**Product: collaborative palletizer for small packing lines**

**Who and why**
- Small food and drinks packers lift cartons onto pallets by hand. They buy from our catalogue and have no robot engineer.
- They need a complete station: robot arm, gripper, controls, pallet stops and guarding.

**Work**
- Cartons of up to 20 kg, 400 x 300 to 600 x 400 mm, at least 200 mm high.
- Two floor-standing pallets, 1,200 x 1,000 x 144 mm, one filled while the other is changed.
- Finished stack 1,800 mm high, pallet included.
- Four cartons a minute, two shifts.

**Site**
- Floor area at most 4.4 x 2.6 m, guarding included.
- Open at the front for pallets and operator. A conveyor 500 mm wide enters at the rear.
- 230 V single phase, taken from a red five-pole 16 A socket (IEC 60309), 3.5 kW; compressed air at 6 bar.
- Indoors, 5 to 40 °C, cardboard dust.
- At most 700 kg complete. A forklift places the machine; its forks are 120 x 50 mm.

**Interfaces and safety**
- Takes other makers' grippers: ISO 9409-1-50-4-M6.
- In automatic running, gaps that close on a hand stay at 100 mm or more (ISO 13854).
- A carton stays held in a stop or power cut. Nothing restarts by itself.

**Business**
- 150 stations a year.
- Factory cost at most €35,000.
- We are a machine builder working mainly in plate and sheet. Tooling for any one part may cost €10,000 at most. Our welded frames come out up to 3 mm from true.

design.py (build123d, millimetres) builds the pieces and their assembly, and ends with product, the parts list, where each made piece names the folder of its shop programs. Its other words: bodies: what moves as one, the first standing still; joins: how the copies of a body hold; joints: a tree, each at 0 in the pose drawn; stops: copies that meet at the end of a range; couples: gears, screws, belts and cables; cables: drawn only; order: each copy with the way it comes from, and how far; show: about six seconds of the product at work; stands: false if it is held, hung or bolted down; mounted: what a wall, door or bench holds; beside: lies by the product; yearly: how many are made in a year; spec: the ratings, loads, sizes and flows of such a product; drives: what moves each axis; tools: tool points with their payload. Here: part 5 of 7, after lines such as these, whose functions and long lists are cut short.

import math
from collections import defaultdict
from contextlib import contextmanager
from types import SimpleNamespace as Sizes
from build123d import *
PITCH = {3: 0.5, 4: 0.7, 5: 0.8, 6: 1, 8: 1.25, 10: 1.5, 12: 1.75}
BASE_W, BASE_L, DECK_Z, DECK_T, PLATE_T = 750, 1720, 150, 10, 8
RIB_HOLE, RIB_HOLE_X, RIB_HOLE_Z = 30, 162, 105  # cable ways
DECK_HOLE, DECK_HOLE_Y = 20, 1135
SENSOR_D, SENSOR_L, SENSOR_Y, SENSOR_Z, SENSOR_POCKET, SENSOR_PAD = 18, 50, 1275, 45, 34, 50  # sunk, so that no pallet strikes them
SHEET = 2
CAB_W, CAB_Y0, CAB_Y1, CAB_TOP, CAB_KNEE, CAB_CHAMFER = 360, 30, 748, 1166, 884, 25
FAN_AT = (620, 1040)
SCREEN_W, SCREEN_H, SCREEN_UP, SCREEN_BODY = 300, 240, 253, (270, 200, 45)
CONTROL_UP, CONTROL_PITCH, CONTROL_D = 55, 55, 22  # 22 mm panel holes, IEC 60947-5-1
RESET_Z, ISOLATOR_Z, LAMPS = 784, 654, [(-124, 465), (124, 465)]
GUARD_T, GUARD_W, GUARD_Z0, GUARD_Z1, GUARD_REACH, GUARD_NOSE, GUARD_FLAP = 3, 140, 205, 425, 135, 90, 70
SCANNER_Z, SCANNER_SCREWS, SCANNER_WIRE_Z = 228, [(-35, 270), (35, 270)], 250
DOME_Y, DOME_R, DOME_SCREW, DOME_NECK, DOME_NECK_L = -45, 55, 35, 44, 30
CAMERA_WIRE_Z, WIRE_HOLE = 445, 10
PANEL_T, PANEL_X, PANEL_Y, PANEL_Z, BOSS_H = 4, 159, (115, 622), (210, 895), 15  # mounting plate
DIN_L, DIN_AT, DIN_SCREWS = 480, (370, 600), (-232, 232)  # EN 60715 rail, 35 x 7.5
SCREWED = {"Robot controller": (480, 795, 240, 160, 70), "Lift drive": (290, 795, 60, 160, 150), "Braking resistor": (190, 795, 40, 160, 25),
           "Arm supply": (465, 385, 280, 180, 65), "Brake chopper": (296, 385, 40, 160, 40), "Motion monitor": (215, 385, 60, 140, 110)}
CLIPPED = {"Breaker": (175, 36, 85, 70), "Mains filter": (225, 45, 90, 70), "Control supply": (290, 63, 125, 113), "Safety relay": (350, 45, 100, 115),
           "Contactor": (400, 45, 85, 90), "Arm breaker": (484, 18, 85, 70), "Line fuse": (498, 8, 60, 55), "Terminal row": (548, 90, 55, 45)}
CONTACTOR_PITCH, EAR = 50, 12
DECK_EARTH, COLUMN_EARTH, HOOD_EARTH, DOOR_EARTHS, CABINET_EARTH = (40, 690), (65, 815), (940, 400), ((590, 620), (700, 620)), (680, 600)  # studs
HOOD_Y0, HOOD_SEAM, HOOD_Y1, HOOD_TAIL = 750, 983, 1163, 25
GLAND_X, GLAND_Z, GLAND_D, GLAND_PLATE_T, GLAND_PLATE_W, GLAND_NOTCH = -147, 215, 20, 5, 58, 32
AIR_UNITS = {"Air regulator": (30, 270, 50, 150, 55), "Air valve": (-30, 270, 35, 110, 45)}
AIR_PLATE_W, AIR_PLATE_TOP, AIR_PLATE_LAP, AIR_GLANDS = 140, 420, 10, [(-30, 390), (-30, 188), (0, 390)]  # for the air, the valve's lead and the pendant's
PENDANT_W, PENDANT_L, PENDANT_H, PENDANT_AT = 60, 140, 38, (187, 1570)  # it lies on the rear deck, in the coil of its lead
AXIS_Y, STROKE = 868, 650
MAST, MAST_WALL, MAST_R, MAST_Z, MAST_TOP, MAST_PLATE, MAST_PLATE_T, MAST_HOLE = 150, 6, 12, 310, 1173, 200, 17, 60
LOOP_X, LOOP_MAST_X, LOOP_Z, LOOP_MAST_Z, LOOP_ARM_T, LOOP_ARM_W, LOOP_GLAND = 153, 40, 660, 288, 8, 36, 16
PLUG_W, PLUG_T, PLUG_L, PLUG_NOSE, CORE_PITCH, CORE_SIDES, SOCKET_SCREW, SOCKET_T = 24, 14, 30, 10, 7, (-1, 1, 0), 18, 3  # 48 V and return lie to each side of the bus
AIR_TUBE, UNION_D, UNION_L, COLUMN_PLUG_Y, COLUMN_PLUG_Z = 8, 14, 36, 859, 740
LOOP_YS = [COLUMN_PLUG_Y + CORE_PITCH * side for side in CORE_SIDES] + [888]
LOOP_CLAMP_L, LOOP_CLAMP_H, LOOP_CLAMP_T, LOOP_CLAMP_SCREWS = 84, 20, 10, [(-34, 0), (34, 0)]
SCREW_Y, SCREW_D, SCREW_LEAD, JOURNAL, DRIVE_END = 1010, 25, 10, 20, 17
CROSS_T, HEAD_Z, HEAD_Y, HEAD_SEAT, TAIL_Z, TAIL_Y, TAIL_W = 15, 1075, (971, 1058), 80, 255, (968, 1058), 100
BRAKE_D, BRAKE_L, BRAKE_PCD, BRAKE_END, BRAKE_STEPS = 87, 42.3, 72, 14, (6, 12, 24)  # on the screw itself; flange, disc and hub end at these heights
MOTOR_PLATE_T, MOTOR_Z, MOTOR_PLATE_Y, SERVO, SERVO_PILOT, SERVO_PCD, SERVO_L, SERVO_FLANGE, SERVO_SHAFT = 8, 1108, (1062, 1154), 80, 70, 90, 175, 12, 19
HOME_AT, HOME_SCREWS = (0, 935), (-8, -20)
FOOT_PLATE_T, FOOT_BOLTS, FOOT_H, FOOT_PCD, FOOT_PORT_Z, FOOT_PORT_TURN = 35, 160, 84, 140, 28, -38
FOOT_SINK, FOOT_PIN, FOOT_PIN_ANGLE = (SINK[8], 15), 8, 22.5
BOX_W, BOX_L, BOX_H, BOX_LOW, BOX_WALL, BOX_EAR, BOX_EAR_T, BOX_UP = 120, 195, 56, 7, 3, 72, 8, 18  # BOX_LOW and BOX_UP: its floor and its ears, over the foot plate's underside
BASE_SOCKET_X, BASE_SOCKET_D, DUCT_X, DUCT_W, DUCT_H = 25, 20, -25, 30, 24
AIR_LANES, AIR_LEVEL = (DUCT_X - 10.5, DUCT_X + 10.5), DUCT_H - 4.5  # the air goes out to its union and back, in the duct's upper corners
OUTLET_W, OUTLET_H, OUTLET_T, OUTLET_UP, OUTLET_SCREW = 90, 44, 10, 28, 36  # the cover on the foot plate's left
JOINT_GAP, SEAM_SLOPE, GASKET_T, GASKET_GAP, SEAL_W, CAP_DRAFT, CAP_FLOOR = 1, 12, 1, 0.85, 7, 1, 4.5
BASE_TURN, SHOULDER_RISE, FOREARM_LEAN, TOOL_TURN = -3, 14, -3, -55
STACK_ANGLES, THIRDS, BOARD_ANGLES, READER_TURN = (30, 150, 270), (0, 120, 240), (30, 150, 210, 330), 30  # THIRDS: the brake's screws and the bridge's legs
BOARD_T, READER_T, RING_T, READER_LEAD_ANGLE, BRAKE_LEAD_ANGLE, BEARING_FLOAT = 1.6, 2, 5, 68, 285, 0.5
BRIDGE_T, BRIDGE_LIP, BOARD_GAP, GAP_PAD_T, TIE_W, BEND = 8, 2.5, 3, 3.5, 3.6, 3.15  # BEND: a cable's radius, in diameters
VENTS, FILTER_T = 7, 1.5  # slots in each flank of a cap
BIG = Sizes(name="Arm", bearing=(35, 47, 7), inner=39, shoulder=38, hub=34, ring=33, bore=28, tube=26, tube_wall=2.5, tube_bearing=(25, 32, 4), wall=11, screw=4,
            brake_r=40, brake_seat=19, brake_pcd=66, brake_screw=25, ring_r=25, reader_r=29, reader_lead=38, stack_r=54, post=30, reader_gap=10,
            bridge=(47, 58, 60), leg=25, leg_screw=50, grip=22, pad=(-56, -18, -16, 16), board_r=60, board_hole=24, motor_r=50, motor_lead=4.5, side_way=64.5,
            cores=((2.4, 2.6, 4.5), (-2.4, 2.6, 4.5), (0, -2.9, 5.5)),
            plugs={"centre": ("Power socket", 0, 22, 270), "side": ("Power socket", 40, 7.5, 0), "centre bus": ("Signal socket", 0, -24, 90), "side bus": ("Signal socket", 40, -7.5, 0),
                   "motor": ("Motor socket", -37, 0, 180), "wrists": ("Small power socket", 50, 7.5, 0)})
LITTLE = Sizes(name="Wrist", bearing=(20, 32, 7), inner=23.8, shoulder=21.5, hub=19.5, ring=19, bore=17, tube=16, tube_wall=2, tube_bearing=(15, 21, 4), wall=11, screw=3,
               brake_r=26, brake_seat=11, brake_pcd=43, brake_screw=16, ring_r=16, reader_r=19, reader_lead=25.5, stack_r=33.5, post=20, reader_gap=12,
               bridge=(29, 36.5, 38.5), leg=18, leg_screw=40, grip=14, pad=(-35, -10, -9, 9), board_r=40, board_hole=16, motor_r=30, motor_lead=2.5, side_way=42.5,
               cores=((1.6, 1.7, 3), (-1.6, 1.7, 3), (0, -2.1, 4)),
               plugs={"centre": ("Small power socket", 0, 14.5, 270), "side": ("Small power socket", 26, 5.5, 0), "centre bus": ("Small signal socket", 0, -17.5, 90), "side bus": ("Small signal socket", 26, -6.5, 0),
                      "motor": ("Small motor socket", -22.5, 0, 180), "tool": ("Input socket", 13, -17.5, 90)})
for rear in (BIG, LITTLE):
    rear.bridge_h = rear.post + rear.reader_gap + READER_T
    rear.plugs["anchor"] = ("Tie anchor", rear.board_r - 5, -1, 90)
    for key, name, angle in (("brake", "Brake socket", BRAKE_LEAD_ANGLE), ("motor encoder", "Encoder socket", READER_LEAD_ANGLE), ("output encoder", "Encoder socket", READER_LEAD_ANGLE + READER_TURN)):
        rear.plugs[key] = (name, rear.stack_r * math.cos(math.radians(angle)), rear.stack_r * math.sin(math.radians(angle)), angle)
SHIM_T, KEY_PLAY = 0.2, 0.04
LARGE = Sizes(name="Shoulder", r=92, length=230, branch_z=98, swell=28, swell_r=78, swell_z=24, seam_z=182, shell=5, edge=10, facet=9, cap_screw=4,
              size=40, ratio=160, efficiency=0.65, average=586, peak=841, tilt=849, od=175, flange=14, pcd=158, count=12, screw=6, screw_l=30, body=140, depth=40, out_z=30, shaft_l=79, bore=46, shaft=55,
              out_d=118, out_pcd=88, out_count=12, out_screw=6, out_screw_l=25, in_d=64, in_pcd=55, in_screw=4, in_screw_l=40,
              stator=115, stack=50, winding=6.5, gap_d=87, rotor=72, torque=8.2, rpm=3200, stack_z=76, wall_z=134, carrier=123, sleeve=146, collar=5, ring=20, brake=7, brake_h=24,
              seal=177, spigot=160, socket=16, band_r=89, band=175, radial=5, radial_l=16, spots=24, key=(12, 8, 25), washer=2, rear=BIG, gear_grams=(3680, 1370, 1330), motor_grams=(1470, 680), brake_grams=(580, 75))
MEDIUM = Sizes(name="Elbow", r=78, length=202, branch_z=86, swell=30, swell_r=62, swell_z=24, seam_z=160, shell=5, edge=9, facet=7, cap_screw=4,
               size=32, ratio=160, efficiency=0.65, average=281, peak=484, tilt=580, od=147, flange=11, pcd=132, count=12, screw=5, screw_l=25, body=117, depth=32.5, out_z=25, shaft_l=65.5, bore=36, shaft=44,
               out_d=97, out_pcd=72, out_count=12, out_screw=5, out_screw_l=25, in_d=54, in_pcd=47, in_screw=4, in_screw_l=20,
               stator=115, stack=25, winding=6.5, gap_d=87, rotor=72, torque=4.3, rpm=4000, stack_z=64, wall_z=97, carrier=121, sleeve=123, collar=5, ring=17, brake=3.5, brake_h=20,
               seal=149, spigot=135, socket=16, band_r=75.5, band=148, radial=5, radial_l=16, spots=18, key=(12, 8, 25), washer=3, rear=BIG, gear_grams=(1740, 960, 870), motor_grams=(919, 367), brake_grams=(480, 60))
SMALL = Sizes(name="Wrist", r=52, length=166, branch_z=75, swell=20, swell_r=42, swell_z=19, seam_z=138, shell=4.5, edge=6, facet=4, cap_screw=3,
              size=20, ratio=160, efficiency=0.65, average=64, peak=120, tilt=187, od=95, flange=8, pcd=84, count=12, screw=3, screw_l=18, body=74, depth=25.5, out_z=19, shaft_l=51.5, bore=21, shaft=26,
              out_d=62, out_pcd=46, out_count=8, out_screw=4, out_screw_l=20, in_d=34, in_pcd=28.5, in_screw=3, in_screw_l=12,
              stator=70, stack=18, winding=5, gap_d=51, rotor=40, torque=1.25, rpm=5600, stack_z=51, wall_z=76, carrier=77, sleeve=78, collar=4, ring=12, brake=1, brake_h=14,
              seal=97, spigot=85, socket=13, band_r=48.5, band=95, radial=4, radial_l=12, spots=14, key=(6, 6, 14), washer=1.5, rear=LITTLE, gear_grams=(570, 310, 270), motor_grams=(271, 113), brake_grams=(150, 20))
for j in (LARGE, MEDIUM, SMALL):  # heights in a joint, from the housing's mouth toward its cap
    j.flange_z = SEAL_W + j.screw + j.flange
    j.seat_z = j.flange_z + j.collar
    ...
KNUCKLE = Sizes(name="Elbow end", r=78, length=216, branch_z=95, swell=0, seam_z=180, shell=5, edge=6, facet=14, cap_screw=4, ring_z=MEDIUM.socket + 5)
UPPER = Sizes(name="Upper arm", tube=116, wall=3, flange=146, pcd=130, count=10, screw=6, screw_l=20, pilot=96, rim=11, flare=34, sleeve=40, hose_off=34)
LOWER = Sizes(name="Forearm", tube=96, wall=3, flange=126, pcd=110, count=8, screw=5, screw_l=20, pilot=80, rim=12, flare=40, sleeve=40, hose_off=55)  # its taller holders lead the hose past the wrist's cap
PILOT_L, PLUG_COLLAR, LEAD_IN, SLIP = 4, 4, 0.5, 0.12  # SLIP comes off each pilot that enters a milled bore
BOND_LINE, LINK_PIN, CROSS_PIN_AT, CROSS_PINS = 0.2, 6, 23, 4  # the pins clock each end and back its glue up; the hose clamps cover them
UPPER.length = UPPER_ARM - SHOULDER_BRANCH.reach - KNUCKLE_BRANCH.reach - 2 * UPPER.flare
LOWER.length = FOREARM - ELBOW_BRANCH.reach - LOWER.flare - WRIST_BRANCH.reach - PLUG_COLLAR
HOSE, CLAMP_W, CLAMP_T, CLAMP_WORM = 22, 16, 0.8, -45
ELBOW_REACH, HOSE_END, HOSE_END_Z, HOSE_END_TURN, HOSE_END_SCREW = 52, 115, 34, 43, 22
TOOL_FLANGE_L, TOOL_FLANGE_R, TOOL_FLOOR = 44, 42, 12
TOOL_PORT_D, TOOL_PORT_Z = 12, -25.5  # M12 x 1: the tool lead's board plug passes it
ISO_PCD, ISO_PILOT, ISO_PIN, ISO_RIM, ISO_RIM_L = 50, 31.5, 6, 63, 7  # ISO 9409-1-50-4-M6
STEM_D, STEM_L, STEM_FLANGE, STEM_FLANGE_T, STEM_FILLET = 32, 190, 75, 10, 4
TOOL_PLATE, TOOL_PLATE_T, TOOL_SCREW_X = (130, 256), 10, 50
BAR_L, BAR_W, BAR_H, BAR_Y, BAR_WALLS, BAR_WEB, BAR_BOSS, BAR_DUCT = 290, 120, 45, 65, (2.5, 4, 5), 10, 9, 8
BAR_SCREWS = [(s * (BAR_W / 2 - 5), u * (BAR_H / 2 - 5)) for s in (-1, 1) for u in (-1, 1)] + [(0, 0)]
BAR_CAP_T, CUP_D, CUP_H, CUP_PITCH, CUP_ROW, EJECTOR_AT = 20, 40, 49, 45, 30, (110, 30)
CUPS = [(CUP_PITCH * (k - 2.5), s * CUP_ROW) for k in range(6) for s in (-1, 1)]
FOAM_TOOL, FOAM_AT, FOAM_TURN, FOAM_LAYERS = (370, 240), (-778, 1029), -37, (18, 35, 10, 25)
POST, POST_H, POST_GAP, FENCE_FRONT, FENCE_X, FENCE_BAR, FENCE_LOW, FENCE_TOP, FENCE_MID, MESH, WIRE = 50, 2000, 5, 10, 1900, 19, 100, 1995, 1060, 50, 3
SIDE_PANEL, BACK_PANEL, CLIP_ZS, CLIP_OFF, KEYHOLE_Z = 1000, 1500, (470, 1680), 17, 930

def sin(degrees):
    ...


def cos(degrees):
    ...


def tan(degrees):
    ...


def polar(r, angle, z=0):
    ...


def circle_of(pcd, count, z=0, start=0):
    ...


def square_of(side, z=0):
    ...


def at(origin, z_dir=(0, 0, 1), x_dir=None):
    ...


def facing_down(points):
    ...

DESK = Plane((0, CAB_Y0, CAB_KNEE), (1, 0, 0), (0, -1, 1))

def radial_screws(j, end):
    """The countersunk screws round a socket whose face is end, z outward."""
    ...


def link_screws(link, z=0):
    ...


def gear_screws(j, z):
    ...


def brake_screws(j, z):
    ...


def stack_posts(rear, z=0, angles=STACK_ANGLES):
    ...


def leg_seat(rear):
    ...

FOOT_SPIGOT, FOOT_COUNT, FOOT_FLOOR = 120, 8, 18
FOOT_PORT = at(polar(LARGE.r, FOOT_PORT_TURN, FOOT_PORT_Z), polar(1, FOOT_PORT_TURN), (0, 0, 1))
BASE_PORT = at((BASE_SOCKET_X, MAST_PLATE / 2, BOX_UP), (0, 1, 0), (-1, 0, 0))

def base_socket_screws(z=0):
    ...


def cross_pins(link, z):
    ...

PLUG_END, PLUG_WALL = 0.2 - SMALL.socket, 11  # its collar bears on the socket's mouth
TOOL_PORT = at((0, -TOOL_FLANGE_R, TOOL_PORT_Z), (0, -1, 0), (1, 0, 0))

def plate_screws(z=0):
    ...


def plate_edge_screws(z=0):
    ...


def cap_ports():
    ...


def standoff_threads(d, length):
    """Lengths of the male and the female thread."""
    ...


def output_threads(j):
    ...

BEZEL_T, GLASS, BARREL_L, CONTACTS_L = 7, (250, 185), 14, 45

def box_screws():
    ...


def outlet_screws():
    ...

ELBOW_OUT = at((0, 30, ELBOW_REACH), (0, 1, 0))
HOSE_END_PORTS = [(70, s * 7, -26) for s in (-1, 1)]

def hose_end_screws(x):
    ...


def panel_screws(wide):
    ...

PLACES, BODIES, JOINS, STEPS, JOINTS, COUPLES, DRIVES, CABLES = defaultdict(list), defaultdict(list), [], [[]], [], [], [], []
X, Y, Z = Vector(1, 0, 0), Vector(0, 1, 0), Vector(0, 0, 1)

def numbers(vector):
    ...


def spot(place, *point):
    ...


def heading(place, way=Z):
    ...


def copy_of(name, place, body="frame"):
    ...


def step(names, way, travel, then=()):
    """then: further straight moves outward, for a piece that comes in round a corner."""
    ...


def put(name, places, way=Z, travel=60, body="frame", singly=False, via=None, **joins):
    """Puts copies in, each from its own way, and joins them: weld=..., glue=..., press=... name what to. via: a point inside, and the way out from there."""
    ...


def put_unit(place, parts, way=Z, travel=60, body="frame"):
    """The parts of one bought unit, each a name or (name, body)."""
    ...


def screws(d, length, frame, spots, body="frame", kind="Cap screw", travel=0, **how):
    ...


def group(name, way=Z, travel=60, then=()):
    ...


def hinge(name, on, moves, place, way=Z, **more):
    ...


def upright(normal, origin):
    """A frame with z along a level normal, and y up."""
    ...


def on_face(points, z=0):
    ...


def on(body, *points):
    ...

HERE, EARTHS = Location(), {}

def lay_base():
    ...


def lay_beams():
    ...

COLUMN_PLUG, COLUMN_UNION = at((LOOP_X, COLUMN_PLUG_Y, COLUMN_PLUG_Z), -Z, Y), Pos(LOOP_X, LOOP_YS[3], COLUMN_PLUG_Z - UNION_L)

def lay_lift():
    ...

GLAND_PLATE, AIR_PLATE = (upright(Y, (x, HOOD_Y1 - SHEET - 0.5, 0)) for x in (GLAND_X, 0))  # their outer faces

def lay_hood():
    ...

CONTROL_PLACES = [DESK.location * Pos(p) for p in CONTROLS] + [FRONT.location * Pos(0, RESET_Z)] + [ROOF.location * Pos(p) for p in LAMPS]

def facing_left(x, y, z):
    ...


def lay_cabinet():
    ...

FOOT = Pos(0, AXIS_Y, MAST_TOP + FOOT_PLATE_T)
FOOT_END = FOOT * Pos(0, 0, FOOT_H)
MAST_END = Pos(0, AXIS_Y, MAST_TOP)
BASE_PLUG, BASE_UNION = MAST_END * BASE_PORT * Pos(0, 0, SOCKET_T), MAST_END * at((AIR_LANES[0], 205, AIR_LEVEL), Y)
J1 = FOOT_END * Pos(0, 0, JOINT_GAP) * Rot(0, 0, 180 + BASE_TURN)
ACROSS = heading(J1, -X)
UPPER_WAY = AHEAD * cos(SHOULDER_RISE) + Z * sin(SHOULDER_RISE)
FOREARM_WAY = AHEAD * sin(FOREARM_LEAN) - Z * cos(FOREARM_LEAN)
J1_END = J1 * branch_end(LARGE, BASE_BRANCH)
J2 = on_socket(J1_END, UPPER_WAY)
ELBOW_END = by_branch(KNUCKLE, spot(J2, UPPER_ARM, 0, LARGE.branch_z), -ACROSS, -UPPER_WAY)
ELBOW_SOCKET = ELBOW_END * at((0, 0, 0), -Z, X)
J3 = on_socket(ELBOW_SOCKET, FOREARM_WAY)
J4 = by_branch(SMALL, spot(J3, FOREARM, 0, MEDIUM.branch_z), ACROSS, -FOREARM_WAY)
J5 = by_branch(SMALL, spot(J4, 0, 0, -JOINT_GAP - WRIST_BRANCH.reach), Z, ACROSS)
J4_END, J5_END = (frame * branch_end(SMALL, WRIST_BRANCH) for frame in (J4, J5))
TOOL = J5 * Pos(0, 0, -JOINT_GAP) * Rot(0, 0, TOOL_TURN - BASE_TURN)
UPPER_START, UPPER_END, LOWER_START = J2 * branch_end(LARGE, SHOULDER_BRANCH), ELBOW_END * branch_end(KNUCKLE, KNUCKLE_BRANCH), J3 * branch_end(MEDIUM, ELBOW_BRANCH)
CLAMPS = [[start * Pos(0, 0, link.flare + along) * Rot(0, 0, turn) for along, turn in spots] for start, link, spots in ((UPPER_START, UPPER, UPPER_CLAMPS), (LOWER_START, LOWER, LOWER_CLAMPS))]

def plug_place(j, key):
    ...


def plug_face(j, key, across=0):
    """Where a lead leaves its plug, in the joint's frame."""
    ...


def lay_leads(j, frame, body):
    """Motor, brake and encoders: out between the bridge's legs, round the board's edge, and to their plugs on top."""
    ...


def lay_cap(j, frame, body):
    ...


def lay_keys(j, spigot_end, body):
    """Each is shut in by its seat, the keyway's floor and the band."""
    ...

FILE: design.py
def lay_joint(name, j, housing_name, frame, body, socket_end, output_body):
    """One joint module, built on the bench with the leads through its tube. Its housing is on body, its output flange in the socket on output_body."""
    rear, spinning, out, up, bench = j.rear, f"{name} rotor", socket_end * Pos(0, 0, JOINT_GAP), heading(frame), j.board_z + 20
    housing_copy = put(housing_name, frame, body=body)
    with group(f"{name} cartridge", -up, bench):
        gear = [copy_of(f"{j.name} reducer housing", frame, body), copy_of(f"{j.name} reducer output", out, output_body), copy_of(f"{j.name} reducer input", frame, spinning)]
        step(gear, up, 0)
        with group(f"{name} rotor", up, 20):
            shaft = put(f"{j.name} rotor shaft", frame, body=spinning)
            magnets = put(f"{j.name} rotor", frame, travel=bench, body=spinning, glue=shaft)
        screws(j.in_screw, j.in_screw_l, frame, circle_of(j.in_pcd, 6, j.hub_screw_z), spinning, travel=110)
        with group(f"{name} stator", up, bench):
            carrier = put(f"{j.name} motor carrier", frame, body=body)
            coils = put(f"{j.name} stator", frame, -Z, bench, body, glue=carrier)
        rings = put_unit(frame * Pos(0, 0, j.bearing_z), [f"{rear.name} bearing outer ring", (f"{rear.name} bearing inner ring", spinning)], body=body)
        brake = put_unit(frame * Pos(0, 0, j.rear_z), [f"{j.name} brake coil", (f"{j.name} brake hub", spinning)], body=body)
        JOINS.extend([[rings[1], shaft, "press"], [brake[1], shaft, "press"]])
        screws(rear.screw, rear.brake_screw, frame, brake_screws(j, j.rear_z + rear.brake_seat), body)
        put(f"{rear.name} motor encoder ring", frame * Pos(0, 0, j.reader_zs[0]), travel=15, body=spinning, press=shaft)
        put(f"Standoff M{rear.screw}x{rear.post}", [frame * Pos(p) for p in stack_posts(rear, j.rear_z)], travel=10, body=body)
        put(f"{rear.name} encoder reader", frame * Pos(0, 0, j.reader_zs[0]), travel=10, body=body)
        screws(rear.screw, 6, frame, stack_posts(rear, j.reader_zs[0] + READER_T), body)
    screws(j.screw, j.screw_l, frame, facing_down(gear_screws(j, j.flange_z - j.flange)), body, travel=j.screw_l + 15)
    put(f"{j.name} lip seal", frame, -Z, 15, body, press=housing_copy)
    put(f"{j.name} friction shim", out * Pos(0, 0, j.face_z), -Z, 15, output_body)
    with group(f"{name} output", -up, bench):
        flange = put(f"{j.name} output flange", out, body=output_body)
        tube = put(f"{j.name} cable tube", out, travel=30, body=output_body, press=flange)
        lay_keys(j, out * Pos(0, 0, j.end_z), output_body)
    put(f"{j.name} washer ring", out * Pos(0, 0, j.end_z - j.washer), -Z, 15, output_body)
    screws(j.out_screw, j.out_screw_l, out, facing_down(circle_of(j.out_pcd, j.out_count, j.end_z - j.washer)), output_body)
    put(f"{rear.name} output encoder ring", out * Pos(0, 0, j.reader_zs[1]), body=output_body, press=tube)
    with group(f"{name} bridge", up, 80):
        bridge, head = put(f"{rear.name} rear bridge", frame * Pos(0, 0, j.rear_z), body=body), frame * Pos(0, 0, j.reader_zs[1]) * Rot(0, 0, READER_TURN)
        rings = put_unit(frame * Pos(0, 0, j.bridge_z), [f"{rear.name} tube bearing outer ring", (f"{rear.name} tube bearing inner ring", output_body)], -Z, body=body)
        JOINS.extend([[rings[0], bridge, "press"], [rings[1], tube, "press"]])
        put(f"{rear.name} encoder reader", head, -Z, body=body)
        screws(rear.screw, 6, head, facing_down(stack_posts(rear)), body)
        put(f"{rear.name} gap pad", frame * Pos(0, 0, j.bridge_z + BRIDGE_T), travel=10, body=body, glue=bridge)
    screws(rear.screw, rear.leg_screw, frame, stack_posts(rear, j.rear_z + leg_seat(rear), THIRDS), body, travel=rear.leg_screw + 12)
    with group(f"{name} board", up):
        board = put(f"{rear.name} drive board", frame * Pos(0, 0, j.board_z), body=body)
        put(f"{rear.name} board spacer", [frame * Pos(p) for p in stack_posts(rear, j.board_z, BOARD_ANGLES)], -Z, 10, body, solder=board)
        sockets = {key: put(plug[0], frame * plug_place(j, key), travel=10, body=body, solder=board) for key, plug in rear.plugs.items()}
    screws(rear.screw, 10, frame, stack_posts(rear, j.board_z + BOARD_T, BOARD_ANGLES), body)
    lay_leads(j, frame, body)
    hinge(spinning, body, spinning, frame * Pos(0, 0, j.rear_z))
    return Sizes(gear=[gear[2], gear[1]], motor=[coils, magnets], j=j, name=name, frame=frame, rotor=spinning, body=body, housing=housing_copy, bridge=bridge, anchor=sockets["anchor"])


def close_joint(module):
    """Once the arm stands, and each joint's leads are plugged to its neighbour's board."""
    j, frame, body = module.j, module.frame, module.body
    put(f"{j.rear.name} cable grip", frame * Pos(0, 0, j.bridge_z + BRIDGE_T), body=body, press=module.bridge)
    put(f"{j.rear.name} cable tie", frame * Pos(0, 0, plug_face(j, "anchor").Z), "tied", body=body, tie=module.anchor)
    lay_cap(j, frame, body)


def drive(module, on, moves, axis, span):
    hinge(module.name, on, moves, at(module.frame.position, axis), range=span)
    sense = round(axis.dot(heading(module.frame))) * (-1 if module.motor[0] in BODIES[moves] else 1)
    COUPLES.append({"follows": module.rotor, "drive": module.name, "ratio": -sense * module.j.ratio, "between": module.gear, "unit": True})
    DRIVES.append({"joint": module.name, "by": module.motor, "rated": module.j.rated, "peak": module.j.peak, "speed": module.j.speed, "brake": True})


def close_socket(j, end, body, socket_copy):
    screws(j.radial, j.radial_l, HERE, [p * Pos(0, 0, -0.3) for p in radial_screws(j, end)], body, "Countersunk screw", 60)
    put(f"{j.name} band", end * Pos(0, 0, 0.5 - j.socket), "wound", body=body, press=socket_copy)  # stretched over the socket


def lay_link_flange(link, end, body, housing_copy):
    """Screwed on before its tube is bonded, while a straight driver reaches the screws."""
    put("Dowel 6x12", end * Pos(link.pcd / 2, 0, -6), travel=15, body=body, press=housing_copy)
    flange = put(f"{link.name} flange", end, body=body)
    screws(link.screw, link.screw_l, end, link_screws(link, link.rim), body, travel=link.flare + link.sleeve + 25)
    return flange


def bond(link, tube, fitting, shoulder, body):
    """Epoxy, with the cross pins pressed in while it is wet."""
    JOINS.append([fitting, tube, "glue"])
    put("Dowel 6x8", [shoulder * p * Pos(0, 0, -8.2) for p in cross_pins(link, CROSS_PIN_AT)], travel=15, body=body, press=fitting)


def lay_hose_holders(link, body, clamps):
    for place in clamps:
        put(f"{link.name} hose holder", place, X, body=body)
        put(f"{link.name} clamp", place, "wound", body=body, clamp=f"{link.name} tube-1")  # opened, laid round and screwed tight


def lay_arm():
    with group("foot"):
        plate = put("Foot plate", MAST_END, body="lift")
        put("Dowel 8x16", FOOT * Pos(polar(FOOT_PCD / 2, FOOT_PIN_ANGLE, -8)), travel=15, body="lift", press=plate)
        foot = put("Foot", FOOT, body="lift")
        screws(8, 30, FOOT, facing_down(circle_of(FOOT_PCD, FOOT_COUNT, FOOT_SINK[1] - FOOT_PLATE_T)), "lift", travel=50)
    screws(12, 50, FOOT, square_of(FOOT_BOLTS), "lift")
    put("Base socket", MAST_END * BASE_PORT, travel=40, body="lift")
    screws(4, 12, BASE_PLUG, base_socket_screws(), "lift")
    put("Base plug", BASE_PLUG, travel=20, body="lift")
    put("Air union", BASE_UNION, travel=20, body="lift")
    box = upright(Y, (0, AXIS_Y + MAST_PLATE / 2, MAST_TOP + BOX_UP))
    put("Connector box", box, travel=BOX_L, body="lift")
    screws(5, 16, box, box_screws(), "lift")
    outlet = facing_left(-MAST_PLATE / 2, AXIS_Y, MAST_TOP + OUTLET_UP)
    put("Outlet cover", outlet, body="lift")
    screws(4, 16, outlet, outlet_screws(), "lift")
    put("Hose elbow", FOOT * FOOT_PORT, travel=20, body="lift")
    with group("base joint", Z):
        base = lay_joint("base", LARGE, "Base housing", J1, "shoulder", FOOT_END, "lift")
    close_socket(LARGE, FOOT_END, "lift", foot)
    with group("shoulder joint", -ACROSS):
        shoulder = lay_joint("shoulder", LARGE, "Shoulder housing", J2, "upper arm", J1_END, "shoulder")
    close_socket(LARGE, J1_END, "shoulder", base.housing)
    near, start = lay_link_flange(UPPER, UPPER_START, "upper arm", shoulder.housing), UPPER_START * Pos(0, 0, UPPER.flare)
    tube = put("Upper arm tube", start, body="upper arm")
    bond(UPPER, tube, near, start, "upper arm")
    with group("elbow end", UPPER_WAY):
        knuckle = put("Elbow end", ELBOW_END, body="upper arm")
        far = lay_link_flange(UPPER, UPPER_END, "upper arm", knuckle)
    bond(UPPER, tube, far, UPPER_END * Pos(0, 0, UPPER.flare), "upper arm")
    with group("elbow joint", ACROSS):
        elbow = lay_joint("elbow", MEDIUM, "Elbow housing", J3, "forearm", ELBOW_SOCKET, "upper arm")
    close_socket(MEDIUM, ELBOW_SOCKET, "upper arm", knuckle)
    near, start = lay_link_flange(LOWER, LOWER_START, "forearm", elbow.housing), LOWER_START * Pos(0, 0, LOWER.flare)
    tube = put("Forearm tube", start, body="forearm")
    bond(LOWER, tube, near, start, "forearm")
    with group("forearm plug", FOREARM_WAY):
        plug = put("Forearm plug", J4_END, body="forearm")
        lay_keys(SMALL, J4_END * Pos(0, 0, PLUG_END), "forearm")
    bond(LOWER, tube, plug, J4_END * Pos(0, 0, PLUG_COLLAR), "forearm")
    with group("wrist joint", FOREARM_WAY):
        wrist = lay_joint("wrist", SMALL, "Wrist housing", J4, "forearm", J5_END, "wrist")
    close_socket(SMALL, J4_END, "forearm", wrist.housing)
    with group("flange joint", -ACROSS):
        flange = lay_joint("flange", SMALL, "Wrist housing", J5, "wrist", TOOL, "tool")
    close_socket(SMALL, J5_END, "wrist", flange.housing)
    with group("tool flange", -Z):  # the tool lead goes in plug first, and is pushed up the joint's tube as the flange goes on
        tool_flange = put("Tool flange", TOOL, body="tool")
        put("Tool socket", TOOL * TOOL_PORT, travel=15, body="tool")
    close_socket(SMALL, TOOL, "tool", tool_flange)
    for module in (base, shoulder, elbow, wrist, flange):
        close_joint(module)
    lay_cap(KNUCKLE, ELBOW_END, "upper arm")
    lay_hose_holders(UPPER, "upper arm", CLAMPS[0])
    lay_hose_holders(LOWER, "forearm", CLAMPS[1])
    bent = 90 + SHOULDER_RISE - FOREARM_LEAN
    # Each joint's own range. The controller narrows it where a link would meet the column or the outside hose would run taut
    drive(base, "lift", "shoulder", Z, [-180 - BASE_TURN, 180 - BASE_TURN])
    drive(shoulder, "shoulder", "upper arm", ACROSS, [-90 - SHOULDER_RISE, 270 - SHOULDER_RISE])
    drive(elbow, "upper arm", "forearm", ACROSS, [bent - 165, bent + 165])
    drive(wrist, "forearm", "wrist", ACROSS, [-180, 180])
    drive(flange, "wrist", "tool", Z, [-360, 360])


PLATE_Z = -TOOL_FLANGE_L - STEM_L
BARS = [TOOL * Pos(0, s * BAR_Y, PLATE_Z - TOOL_PLATE_T - BAR_H / 2) for s in (-1, 1)]
EJECTORS = [bar * Pos(*EJECTOR_AT, BAR_H / 2) for bar in BARS]
HOSE_END_AT = TOOL * Pos(0, 0, -TOOL_FLANGE_L - HOSE_END_Z) * Rot(0, 0, HOSE_END_TURN)


def lay_tool():
    top, bottom = TOOL * at((0, 0, -TOOL_FLANGE_L), -Z, X), TOOL * Pos(0, 0, PLATE_Z)
    with group("stem", -Z):
        stem = put("Stem", bottom, body="tool")
        put("Dowel", [end * Pos(ISO_PCD / 2, 0, -8) for end in (top, bottom)], -Z, 15, "tool", press=stem)
    screws(6, 20, top, circle_of(ISO_PCD, 4, STEM_FLANGE_T, 45), "tool", singly=True)
    put("Tool plate", bottom * Pos(0, 0, -TOOL_PLATE_T), -Z, body="tool")
    screws(6, 20, bottom, facing_down(plate_screws(0.3 - TOOL_PLATE_T)), "tool", "Countersunk screw")
    for k, bar in enumerate(BARS):
        with group(f"suction bar {k + 1}", -Z):
            put("Suction bar", bar, body="tool")
            for s in (-1, 1):
                end = bar * upright(s * X, (s * BAR_L / 2, 0, 0))
                put("Bar gasket", end, travel=10, body="tool")
                put("Bar cap", end * Pos(0, 0, GASKET_GAP), travel=10, body="tool")
                screws(4, 30, end, on_face(BAR_SCREWS, GASKET_GAP + BAR_CAP_T), "tool")
                screws(4, 10, end * Pos(0, 0, GASKET_GAP), cap_ports(), "tool")
            for x, y in CUPS:
                put_unit(bar * Pos(x, y, -BAR_H / 2), ["Cup fitting", "Suction cup"], -Z, 15, "tool")
            put("Ejector", EJECTORS[k], travel=10, body="tool")
        screws(6, 20, bar, [(s * TOOL_SCREW_X, 0, BAR_H / 2 + TOOL_PLATE_T) for s in (-1, 1)], "tool")
    screws(4, 20, TOOL, plate_edge_screws(PLATE_Z), "tool")
    put("Hose end", HOSE_END_AT, X, body="tool", clamp=stem)
    put("Stem clamp", HOSE_END_AT, -X, body="tool")
    screws(4, 16, HOSE_END_AT, hose_end_screws(-6), "tool")


def lay_fence():
    side_pitch, back_pitch = (wide + POST + 2 * POST_GAP for wide in (SIDE_PANEL, BACK_PANEL))
    back = FENCE_FRONT + 2 * side_pitch
    for s in (-1, 1):
        for place in [Pos(s * FENCE_X, FENCE_FRONT + k * side_pitch) for k in range(3)] + [Pos(s * (FENCE_X - back_pitch), back)]:
            put_unit(place, ["Fence post", "Post foot", "Post cap"])
        panels = [("Side panel", SIDE_PANEL, Pos(s * FENCE_X, FENCE_FRONT + (k + 0.5) * side_pitch) * Rot(0, 0, 90)) for k in range(2)]
        for name, wide, place in panels + [("Back panel", BACK_PANEL, Pos(s * (FENCE_X - back_pitch / 2), back))]:
            put(name, place, Y)
            screws(6, 12, place, panel_screws(wide))


# ---------------------------------------------------------------- cables

def cable(d, colour, through):
    CABLES.append({"d": d, "finish": colour if colour == "clear" else f"{colour} rubber", "through": [[body, numbers(point), numbers(way.normalized())] for body, point, way in through]})


def wire(d, colour, corners):
    """Straight runs between (body, point), bent at each corner to a little over three diameters."""
    points = [Vector(point) for _, point in corners]
    ways = [(b - a).normalized() for a, b in zip(points, points[1:])]
    through = [(corners[0][0], points[0], ways[0])]
    for (body, _), point, a, b in zip(corners[1:], points[1:], ways, ways[1:]):
        cut = BEND * d * tan(a.get_angle(b) / 2)
        through += [(body, point - a * cut, a), (body, point + b * cut, b)] if cut > 1 else [(body, point, a + b)]
    cable(d, colour, through + [(corners[-1][0], points[-1], ways[-1])])


def hose(d, colour, points):
    """A free curve through (body, point), or (body, point, direction) where it is held."""
    near = [Vector(p[1]) for p in (points[0], *points, points[-1])]
    cable(d, colour, [(p[0], b, Vector(p[2]) if len(p) > 2 else (b - a).normalized() + (c - b).normalized()) for p, a, b, c in zip(points, near, near[1:], near[2:])])


def terminal(name, side, along, deep):
    """On the top (1) or bottom (-1) of a unit of the switchgear."""
    y, z, high = (SCREWED[name][0], SCREWED[name][1], SCREWED[name][3]) if name in SCREWED else (CLIPPED[name][0], DIN_AT[1], CLIPPED[name][2])
    return (PANEL_X - deep, y + along, z + side * high / 2)


def drop(point, z):
    x, y, _ = point
    return [point, (x, y, z)]


def jumper(d, colour, a, b, z):
    wire(d, colour, on("frame", *drop(terminal(*a), z), *drop(terminal(*b), z)[::-1]))


def through_tube(j, frame, body, k, key=None):
    """Core k, from its plug on top of a drive board through the grip into the cable tube."""
    x, y, _ = j.rear.cores[k]
    face = plug_face(j, key or ("centre", "centre", "centre bus")[k], x)
    return on(body, spot(frame, face), spot(frame, x, y, face.Z), spot(frame, x, y, j.bridge_z - 10))


def tube_mouth(j, frame, k, out=0):
    return spot(frame, *j.rear.cores[k][:2], j.end_z - out)


def into_branch(j, frame, body, k, toward=None, key="side"):
    """Core k, from its plug through the tie and down over the board's edge, to where it turns into the branch."""
    face, x = plug_face(j, key if k < 2 else "side bus", (j.rear if key == "side" else LITTLE).cores[k][0]), j.rear.side_way
    turn = spot(frame.inverse(), toward) if toward else Vector(x, face.Y, j.branch_z)
    return on(body, *(spot(frame, p) for p in (face, (x, face.Y, face.Z), (x, face.Y, j.bridge_z - 10), (x, turn.Y, turn.Z))))


def lay_harness(k, colour, source):
    """48 V (k = 0), its return (1) or the bus cable (2): to the column socket, by the lift's loop to the base socket, and on through every joint."""
    big, little, side = BIG.cores[k][2], LITTLE.cores[k][2], CORE_SIDES[k]
    base, shoulder, wrist = tube_mouth(LARGE, J1, k), tube_mouth(LARGE, J2, k), tube_mouth(SMALL, J4, k)
    wire(big, colour, source + on("frame", *drop(spot(COLUMN_PLUG, side * CORE_PITCH, 0, -PLUG_L), FEED_Z + 10 * k)[::-1]))
    x, z, plug = DUCT_X + 5.5 * side, BOX_LOW + BOX_WALL + 3.3, spot(BASE_PLUG, side * CORE_PITCH, 0, PLUG_L)
    turn = plug + Y * (45 - 6 * side)
    duct = in_duct((x + 8, 0, -100), (x + 8, 0, z), (x, 36, z), (x, turn.Y - AXIS_Y, z))
    wire(big, colour, hanging_loop(LOOP_YS[k], COLUMN_PLUG_Z - PLUG_L) + duct + on("lift", turn, plug))
    pigtail = on("lift", *(spot(BASE_PLUG, 6 * side, 0, -deep) for deep in (PLUG_L, 75)), (base.X, base.Y, plug.Z), base)
    wire(big, colour, pigtail + through_tube(LARGE, J1, "shoulder", k)[::-1])
    wire(big, colour, into_branch(LARGE, J1, "shoulder", k, shoulder) + on("shoulder", shoulder) + through_tube(LARGE, J2, "upper arm", k)[::-1])
    knuckle = on("upper arm", tube_mouth(MEDIUM, J3, k, KNUCKLE.branch_z - MEDIUM.socket), tube_mouth(MEDIUM, J3, k))
    wire(big, colour, into_branch(LARGE, J2, "upper arm", k) + knuckle + through_tube(MEDIUM, J3, "forearm", k)[::-1])
    wire(little, colour, into_branch(MEDIUM, J3, "forearm", k, key="wrists") + into_branch(SMALL, J4, "forearm", k)[::-1])
    wire(little, colour, through_tube(SMALL, J4, "forearm", k) + into_branch(SMALL, J5, "wrist", k, wrist)[::-1])


FEED_Z = COLUMN_PLUG_Z + PLUG_L + 45


def hanging_loop(y, start):
    """Down through the cable arm's clamp, and up through the mast's into its open foot."""
    low, x = MAST_Z - 110, LOOP_MAST_X
    return on("frame", (LOOP_X, y, start), (LOOP_X, y, LOOP_Z - LOOP_CLAMP_H)) + on("lift", (LOOP_X, y, low), (x, y, low), (x, y, MAST_Z), (x, y, MAST_Z + 60))


def in_duct(*points):
    return on("lift", *(spot(MAST_END, p) for p in points))


def lay_lift_air():
    """From the valve to the column's union, with the loop to the union in the connector box, and back through the duct into the foot."""
    port, (x, z) = FOOT * FOOT_PORT, AIR_GLANDS[0]
    valve = [air_port("Air valve", 0, 30, 45), air_port("Air valve", 0, 30, 75), spot(AIR_PLATE, x, z, 75), spot(AIR_PLATE, x, z, -32)]
    wire(AIR_TUBE, "blue", on("frame", *valve, *drop((LOOP_X, 1128, z), FEED_Z), *drop(spot(COLUMN_UNION, 0, 0, UNION_L), FEED_Z)[::-1]))
    (left, right), level, union = AIR_LANES, AIR_LEVEL, BASE_UNION.position.Y - AXIS_Y
    duct = in_duct((-35, 20, -500), (-19, -12, -100), (-19, -12, level), (left, 30, level), (left, union, level))
    wire(AIR_TUBE, "blue", hanging_loop(LOOP_YS[3], COLUMN_UNION.position.Z) + duct)
    back = in_duct((left, union + UNION_L, level), (left, 275, level), (15, 275, 45), (15, 220, 45), (right, 125, level), (right, -16, level))
    wire(AIR_TUBE, "blue", back + on("lift", spot(port, 0, 0, -66), spot(port, 0, 0, -12)))


def to_column(x, z, k):
    """Through the right window, and up beside the mast."""
    return on("frame", (x, CAB_Y1 - 60, z), (x, HOOD_Y0 + 30 + 5 * k, z), (x, HOOD_Y0 + 30 + 5 * k, FEED_Z + 10 * k))

def lay_cabinet_wiring():
    isolator, loom = CAB_Y0 + 62, -30
    wire(7, "black", on("frame", (12, isolator, ISOLATOR_Z + 18), (12, 135, ISOLATOR_Z + 18), *drop(terminal("Breaker", 1, 0, 35), 690)[::-1]))
    jumper(7, "black", ("Breaker", -1, 0, 35), ("Mains filter", -1, 0, 35), 520)
    jumper(7, "black", ("Mains filter", 1, 0, 16), ("Terminal row", 1, -30, 16), 690)
    jumper(7, "black", ("Terminal row", -1, -30, 20), ("Arm supply", 1, -45, 20), 530)
    jumper(7, "black", ("Terminal row", 1, -10, 26), ("Lift drive", -1, 15, 26), 690)
    jumper(5, "black", ("Terminal row", -1, -10, 28), ("Control supply", -1, -15, 28), 500)
    wire(8, "red", on("frame", terminal("Arm supply", 1, 19, 50), terminal("Arm breaker", -1, 0, 50)))
    jumper(4.5, "red", ("Arm breaker", 1, 0, 50), ("Contactor", 1, CONTACTOR_PITCH + 4, 50), 662)
    jumper(4.5, "red", ("Contactor", 1, CONTACTOR_PITCH - 12, 50), ("Contactor", 1, 4, 50), 662)
    jumper(4.5, "red", ("Contactor", -1, -8, 32), ("Brake chopper", 1, 8, 32), 510)
    jumper(4.5, "black", ("Arm supply", 1, -125, 12), ("Brake chopper", 1, -8, 12), 492)
    jumper(4, "blue", ("Control supply", -1, 0, 55), ("Arm supply", 1, -130, 55), 495)
    jumper(3, "red", ("Arm breaker", 1, 0, 26), ("Line fuse", 1, 0, 42), 660)
    jumper(3, "red", ("Line fuse", -1, 0, 40), ("Safety relay", -1, 12, 40), 535)
    jumper(5.5, "violet", ("Robot controller", -1, -50, 62), ("Safety relay", 1, 16, 50), 690)
    jumper(4, "blue", ("Control supply", 1, 0, 40), ("Robot controller", -1, -100, 40), 695)
    jumper(4, "blue", ("Control supply", -1, 15, 80), ("Safety relay", -1, 0, 80), 515)
    jumper(3, "yellow", ("Safety relay", 1, 0, 72), ("Contactor", 1, 0, 72), 670)
    jumper(3, "yellow", ("Safety relay", 1, 0, 64), ("Contactor", 1, CONTACTOR_PITCH, 64), 680)
    jumper(3, "yellow", ("Safety relay", 1, 0, 92), ("Lift drive", -1, 0, 92), 685)
    jumper(4, "grey", ("Robot controller", -1, -80, 58), ("Lift drive", -1, 0, 58), 692)
    jumper(5.5, "violet", ("Safety relay", -1, -12, 72), ("Motion monitor", 1, 15, 72), 485)
    jumper(4, "yellow", ("Safety relay", -1, -12, 95), ("Motion monitor", 1, 15, 95), 485)
    y, z, _, _, deep = SCREWED["Motion monitor"]
    wire(4, "grey", on("frame", *drop(terminal("Lift drive", -1, -15, 143), z), (PANEL_X - 143, y, z), (PANEL_X - deep, y, z)))
    jumper(5, "black", ("Lift drive", 1, 0, 14), ("Braking resistor", 1, 0, 14), 900)
    controller, relay = PANEL_X - SCREWED["Robot controller"][4], PANEL_X - CLIPPED["Safety relay"][3]
    for k, place in enumerate(CONTROL_PLACES[:6]):
        x, y, z = (relay, CLIPPED["Safety relay"][0] - 15 + 6 * k, 620 - 4 * k) if k in (0, 1, 5) else (controller, 380 + 10 * k, 850 - 6 * k)
        wire(4, "grey", on("frame", spot(place, 0, 0, -CONTACTS_L), spot(place, 0, 0, -CONTACTS_L - 45), (loom, 200, z), (loom, y, z), (x, y, z)))
    for k, place in enumerate(CONTROL_PLACES[6:]):
        wire(4, "grey", on("frame", spot(place, 0, 0, -CONTACTS_L), spot(place, 0, 0, -200), *drop(terminal("Robot controller", 1, 30 * k, 35), 920)[::-1]))
    wire(5, "grey", on("frame", *[spot(DESK.location, 0, SCREEN_UP, -SCREEN_BODY[2] - k) for k in (0, 40)], (loom, 440, 865), (controller, 440, 865)))
    wire(4, "grey", on("frame", (CAB_W / 2 - 38, *FAN_AT), (100, *FAN_AT), *drop(terminal("Robot controller", 1, 90, 50), 920)[::-1]))
    wire(5, "grey", on("frame", (0, DOME_Y + 55, CAMERA_WIRE_Z), (0, 110, CAMERA_WIRE_Z), (loom, 470, 760), (controller, 470, 760)))
    wire(6, "yellow", on("frame", (0, CAB_Y0 - GUARD_T, SCANNER_WIRE_Z), (0, 110, SCANNER_WIRE_Z), (loom, 350, 585), (relay, 350, 585)))
    inside, outside = CAB_Y1 - 60, HOOD_Y0 + 40
    for d, colour, k, x, z in ((8, "orange", 0, -142, 276), (5, "grey", 1, -128, 270)):  # the servo's power with its brake, and its encoder
        high, end = 740 + 25 * k, (30 * k - 15, 1138, MOTOR_Z - SERVO_L)
        wire(d, colour, on("frame", (10, 290, high), (x, 290, high), (x, inside, high), (x, inside, z), (x, outside, z), (-143, 900, z + 14 * k), (-143, 1138 + 10 * k, z + 14 * k), *drop((-143, 1138 + 10 * k, 870 - 15 * k), 0)[:1], *drop(end, 870 - 15 * k)[::-1]))
    brake, x = TAIL_Z - 28, -156
    wire(4, "red", on("frame", (10, 290, 790), (x, 290, 790), (x, inside, 790), (x, inside, 260), (x, outside, 260), (x, 900, 238), (x, 1132, 238), (0, 1132, brake), (0, SCREW_Y + BRAKE_D / 2, brake)))
    for k, (x, z, far) in enumerate(((-132, 246, -1), (134, 246, 1), (-121, 257, 0))):  # pallet sensors and home sensor
        way = far * RIB_HOLE_X
        tail = [(way, 830, 175), (way, DECK_HOLE_Y, 175), (way, DECK_HOLE_Y, RIB_HOLE_Z), (way, SENSOR_Y, RIB_HOLE_Z), (way + 60 * far, SENSOR_Y, SENSOR_Z), (far * (BASE_W / 2 - PLATE_T - SENSOR_L), SENSOR_Y, SENSOR_Z)]
        home = [(0, 860, 200), (0, HOME_AT[1] - 3, 200)]
        y = 540 + 15 * k
        wire(4, "grey", on("frame", (controller, y, 730), (20, y, 730), (20, inside - 45, 730), (20, inside - 45, z), (x, inside, z), (x, outside - 15, z), *(tail if far else home)))


def lay_earths():
    """From the cord's end in the main switch to the earth terminals, and from there to each stud; a slack strap reaches the door."""
    def terminals(along, deep, z):
        return drop(terminal("Terminal row", -1, along, deep), z)

    inside, outside = CAB_Y1 - 60, HOOD_Y0 + 28
    wire(4, "green", on("frame", (12, CAB_Y0 + 62, ISOLATOR_Z - 15), (12, 135, ISOLATOR_Z - 15), (25, 200, 500), (25, 560, 500), *terminals(12, 28, 500)[::-1]))
    wire(4, "green", on("frame", *drop(terminal("Terminal row", 1, 35, 20), 650), (140, 725, 650)) + EARTHS["cabinet"])
    wire(4, "green", on("frame", *terminals(40, 28, 505), (85, 650, 505)) + EARTHS["deck"])
    wire(4, "green", on("frame", *terminals(40, 16, 530), (100, inside, 530), (100, inside, 252), (110, outside, 252)) + EARTHS["column"])
    wire(4, "green", on("frame", *terminals(26, 28, 515), (-134, inside, 515), (-134, inside, 259), (-134, outside, 259), (-134, outside, HOOD_EARTH[1])) + EARTHS["hood"])
    ends = [[(body, point - 75 * Z + 20 * X), (body, point), lug] for (body, point), lug in (EARTHS["door"], EARTHS["door post"])]
    wire(4, "green", ends[0][::-1] + ends[1])


def coil(centre, rx, ry, turns, rise, inward=12):
    """From its left, round by the rear; each turn lies higher and further in."""
    (x, y, z), eighths = centre, [(45 * k, inward * k / 8, rise * k / 8) for k in range(int(8 * turns) + 1)]
    return [("frame", (x - (rx - less) * cos(a), y + (ry - less) * sin(a), z + up), (rx * sin(a), ry * cos(a), 0)) for a, less, up in eighths]


MAINS_PLUG, AIR_COUPLING = at((30, 1440, DECK_Z + 30), -X, Z), at((-35, 1510, DECK_Z + 9), -X, Z)


def air_port(name, across, up, out):
    x, z, *_ = AIR_UNITS[name]
    return spot(AIR_PLATE, x + across, z + up, out)


def lay_supplies():
    put("Mains plug", MAINS_PLUG, X, rests="Deck-1")
    put("Air coupling", AIR_COUPLING, X, rests="Deck-1")
    gland = spot(GLAND_PLATE, 0, GLAND_Z, GLAND_D + 4)
    wire(12, "black", on("frame", (-12, CAB_Y0 + 62, ISOLATOR_Z - 15), (-12, 150, ISOLATOR_Z - 15), (-146, 500, 246), (-146, HOOD_Y0 + 40, 246), (GLAND_X, 900, GLAND_Z), gland))
    hose(12, "black", [("frame", gland, Y), ("frame", (-215, 1300, 175)), *coil((-115, 1445, DECK_Z + 6.5), 185, 215, 2.25, 13), ("frame", (20, 1590, 192)), ("frame", (85, 1495, 192), -Y), ("frame", MAINS_PLUG.position, -X)])
    hose(10, "blue", [("frame", air_port("Air regulator", 25, 20, 28), -X), ("frame", (-130, 1225, 268)), ("frame", (-215, 1320, 230)), *coil((-115, 1445, DECK_Z + 58), 140, 165, 1.25, 20),
                      ("frame", (-35, 1585, 222)), ("frame", (10, 1545, 195), (0, -1, -1)), ("frame", AIR_COUPLING.position, -X)])
    wire(8, "blue", on("frame", air_port("Air regulator", 0, 75, 34), air_port("Air regulator", 0, 102, 34), air_port("Air valve", 0, 102, 34), air_port("Air valve", 0, 55, 34)))
    wire(3, "grey", on("frame", air_port("Air regulator", -25, 30, 20), air_port("Air valve", 17.5, 30, 20)))
    x, z = AIR_GLANDS[1]
    wire(4, "grey", on("frame", air_port("Air valve", 0, -55, 35), spot(AIR_PLATE, x, z, 35), spot(AIR_PLATE, x, z, -22), (-147, 1138, z), (-147, HOOD_Y0 + 60, z), (-147, HOOD_Y0 + 30, 262),
                       (-147, 660, 262), (-60, 660, 700), (-60, 490, 740), (PANEL_X - SCREWED["Robot controller"][4], 490, 740)))


def lay_pendant():
    """Its 6 m lead reaches past the scanner's protective field."""
    case, (x, z) = Pos(*PENDANT_AT, DECK_Z), AIR_GLANDS[2]
    parts = {"Pendant case": HERE, "Pendant stop": Pos(0, 42, PENDANT_H), "Pendant keys": Pos(0, -15, PENDANT_H), "Enabling key": facing_left(-PENDANT_W / 2, 0, PENDANT_H / 2)}
    names = [copy_of(name, case * place) for name, place in parts.items()]
    step(names, Z, 60)
    JOINS.append([names[0], "Deck-1", "rests"])
    gland, relay = spot(AIR_PLATE, x, z, LOOP_GLAND + 4), PANEL_X - CLIPPED["Safety relay"][3]
    wire(6, "light grey", on("frame", (relay, 365, 590), (0, 365, 590), (0, 668, 590), (0, 668, 268), (132, 668, 268), (132, 790, 268), (168, 830, 215), (168, 1135, 215), (145, 1135, 300), (x, 1135, 300), (x, 1135, z), gland))
    hose(6, "light grey", [("frame", gland, Y), ("frame", (10, 1265, 370)), ("frame", (80, 1350, 215)), *coil((188, 1510, DECK_Z + 3.5), 102, 185, 5.625, 1, 7),
                           ("frame", (195, 1385, DECK_Z + 16)), ("frame", (170, 1425, DECK_Z + 19)), ("frame", spot(case, 0, -PENDANT_L / 2 - 20, PENDANT_H / 2), Y)])


def lay_cables():
    lay_cabinet_wiring()
    lay_earths()
    lay_supplies()
    lay_pendant()
    sources = (("red", terminal("Contactor", -1, 8, 62), 535, 108, 268), ("black", terminal("Arm supply", 1, 100, 55), 492, 117, 274), ("violet", terminal("Safety relay", 1, 10, 104), 698, 122, 250))
    for k, (colour, start, level, x, z) in enumerate(sources):
        lay_harness(k, colour, on("frame", *drop(start, level), (x, CAB_Y1 - 60, level)) + to_column(x, z, k))
    lay_lift_air()
    wire(LITTLE.cores[2][2], "grey", through_tube(SMALL, J5, "wrist", 2, "tool") + on("tool", spot(TOOL, 0, 1, TOOL_PORT_Z), spot(TOOL * TOOL_PORT, 0, 0, -8)))
    outlet, (upper, lower) = FOOT * FOOT_PORT * ELBOW_OUT, ([(body, spot(p, link.tube / 2 + link.hose_off, 0, k), heading(p)) for p in places for k in (-CLAMP_W, CLAMP_W)] for link, body, places in zip((UPPER, LOWER), ("upper arm", "forearm"), CLAMPS))
    hose(HOSE, "black", [("lift", outlet.position, heading(outlet)), ("lift", (8, 655, 1228)), ("shoulder", (-110, 600, 1254)), ("shoulder", (-225, 595, 1300)), ("upper arm", (-320, 630, 1360)), ("upper arm", (-358, 710, 1428)),
                         ("upper arm", (-338, 805, 1480)), ("upper arm", (-265, 910, 1503)), *upper, ("upper arm", (-230, 1595, 1675)), ("upper arm", (-340, 1650, 1655)), ("upper arm", (-375, 1695, 1565)),
                         ("forearm", (-305, 1770, 1490)), ("forearm", (-25, 1750, 1540)), *lower, ("forearm", (110, 1630, 875)), ("wrist", (230, 1580, 725)), ("tool", (160, 1570, 630)), ("tool", spot(HOSE_END_AT, HOSE_END, 0, 0), heading(HOSE_END_AT, -X))])
    for outlet, ejector in zip(HOSE_END_PORTS, EJECTORS):
        hose(6, "clear", [("tool", spot(HOSE_END_AT, outlet), -Z), ("tool", spot(ejector, -14, 0, 36), -Z)])
    hose(4, "light grey", [("tool", spot(EJECTORS[0], 0, 8, 16), heading(TOOL, Y)), ("tool", spot(EJECTORS[1], 0, -8, 16), heading(TOOL, Y))])
    hose(4, "light grey", [("tool", spot(TOOL * TOOL_PORT, 0, 0, 12), heading(TOOL * TOOL_PORT)), ("tool", spot(TOOL, 15, -90, -80)), ("tool", spot(TOOL, 50, -50, -200)), ("tool", spot(EJECTORS[0], -22, 0, 16), heading(TOOL, X))])


lay_base()
STOPS = lay_lift()
lay_hood()
lay_cabinet()
lay_arm()
lay_tool()
lay_beams()
lay_fence()
SPARE_TOOL = put_unit(Pos(FOAM_AT) * Rot(0, 0, FOAM_TURN), ["Foam gripper body", "Foam gripper plate", "Foam gripper pad"])
lay_cables()


# ---------------------------------------------------------------- pieces

def made(name, material, finish, **more):
    return {name: {"folder": name.lower().replace(" ", "_"), "material": material, "finish": finish, **more}}


def all_made(names, material, finish):
    return {name: made(name, material, finish)[name] for name in names.split(", ")}


def bought(sold_as, *parts):
    """Each part is (name, material, finish, grams), with its threads if it has any."""
    return {name: {"bought": sold_as, "material": material, "finish": finish, "grams": grams, **({"threads": more[0]} if more else {})} for name, material, finish, grams, *more in parts}


def threads(d, length, places, male=False, pitch=None):
    """Each runs from its place along -z."""
    places = [p if isinstance(p, Location) else Pos(p) for p in places]
    return [{"male": male, "d": d, "pitch": pitch or PITCH[d], "from": numbers(p.position), "to": numbers(spot(p, 0, 0, -length))} for p in places]


def flexible(pieces, *names):
    return {name: {**entry, "flexible": True} if name in names else entry for name, entry in pieces.items()}


S235, DC01, STAINLESS, ALUMINIUM, CAST = "mild steel S235", "steel DC01", "stainless steel 304", "aluminium 6061-T6", "aluminium A356"
BLACK, WHITE, YELLOW, GREY, SLATE = "#1d1d1f paint", "#eeeeea paint", "#f0c814 paint", "#a6aaad paint", "#3a3a42 paint"
BARREL, BARREL_NUT = threads(CONTROL_D, BARREL_L, [HERE], True, 1.5), threads(CONTROL_D, BARREL_L - SHEET, [(0, 0, -SHEET)], pitch=1.5)


def joint_pieces(j):
    n = j.name
    return {
        **all_made(f"{n} motor carrier, {n} output flange, {n} cable tube", ALUMINIUM, "aluminium"), **made(f"{n} rotor shaft", "steel C45", "bright steel"), **made(f"{n} washer ring", STAINLESS, "stainless steel"),
        **bought(f"diamond-coated friction shim {SHIM_T} mm, for {j.out_count} M{j.out_screw} on a circle of {j.out_pcd}", (f"{n} friction shim", "steel", "nickel", round(0.01 * j.out_pcd * j.out_screw, 1))),
        **made(f"{n} cap", "PC-ABS", "#a6aaad plastic"), **made(f"{n} cap gasket", "rubber EPDM", "dark grey rubber"), **made(f"{n} band", "rubber EPDM", "#a6aaad rubber"),
        **bought(f"strain wave reducer, high-torque hollow unit {j.size}, {j.ratio} to 1, bore {j.bore}, {j.average} N m average, {j.peak} N m peak, crossed roller output bearing for {j.tilt} N m",
                 (f"{n} reducer housing", "alloy steel", "grey steel", j.gear_grams[0]),
                 (f"{n} reducer output", "bearing steel", "bright steel", j.gear_grams[1], threads(j.out_screw, 1.75 * j.out_screw, output_threads(j))),
                 (f"{n} reducer input", "alloy steel", "bright steel", j.gear_grams[2], threads(j.in_screw, 8, circle_of(j.in_pcd, 6, j.input_z)))),
        **bought(f"frameless torque motor {j.stator} x {j.stack}, bore {j.rotor}, {j.torque} N m, wound for {j.rpm} rpm at 48 V", (f"{n} stator", "electrical steel", "copper", j.motor_grams[0]), (f"{n} rotor", "steel", "black steel", j.motor_grams[1])),
        **bought(f"spring-applied slim hollow-shaft brake {j.brake} N m, 24 V, {2 * j.rear.brake_r} x {j.brake_h}",
                 (f"{n} brake coil", "steel", "black steel", j.brake_grams[0]), (f"{n} brake hub", "steel", "bright steel", j.brake_grams[1])),
        **bought(f"self-adhesive filter felt {FILTER_T} mm, cut for the {n.lower()} cap, left", (f"{n} left filter", "felt", "black fabric", 0.5)),
        **bought(f"self-adhesive filter felt {FILTER_T} mm, cut for the {n.lower()} cap, right", (f"{n} right filter", "felt", "black fabric", 0.5)),
        **bought(f"slim rotary dust seal {j.spigot} x {j.seal} x {SEAL_W}, nbr, made to size", (f"{n} lip seal", "rubber", "black rubber", round(0.2 * j.seal)))}


def standoff(d, length):
    male, female = standoff_threads(d, length)
    return bought(f"male-female hexagon standoff M{d} x {length}, brass",
                  (f"Standoff M{d}x{length}", "brass", "brass", round(0.018 * d * d * length, 1), threads(d, male, [HERE], True) + threads(d, female, [(0, 0, length)])))
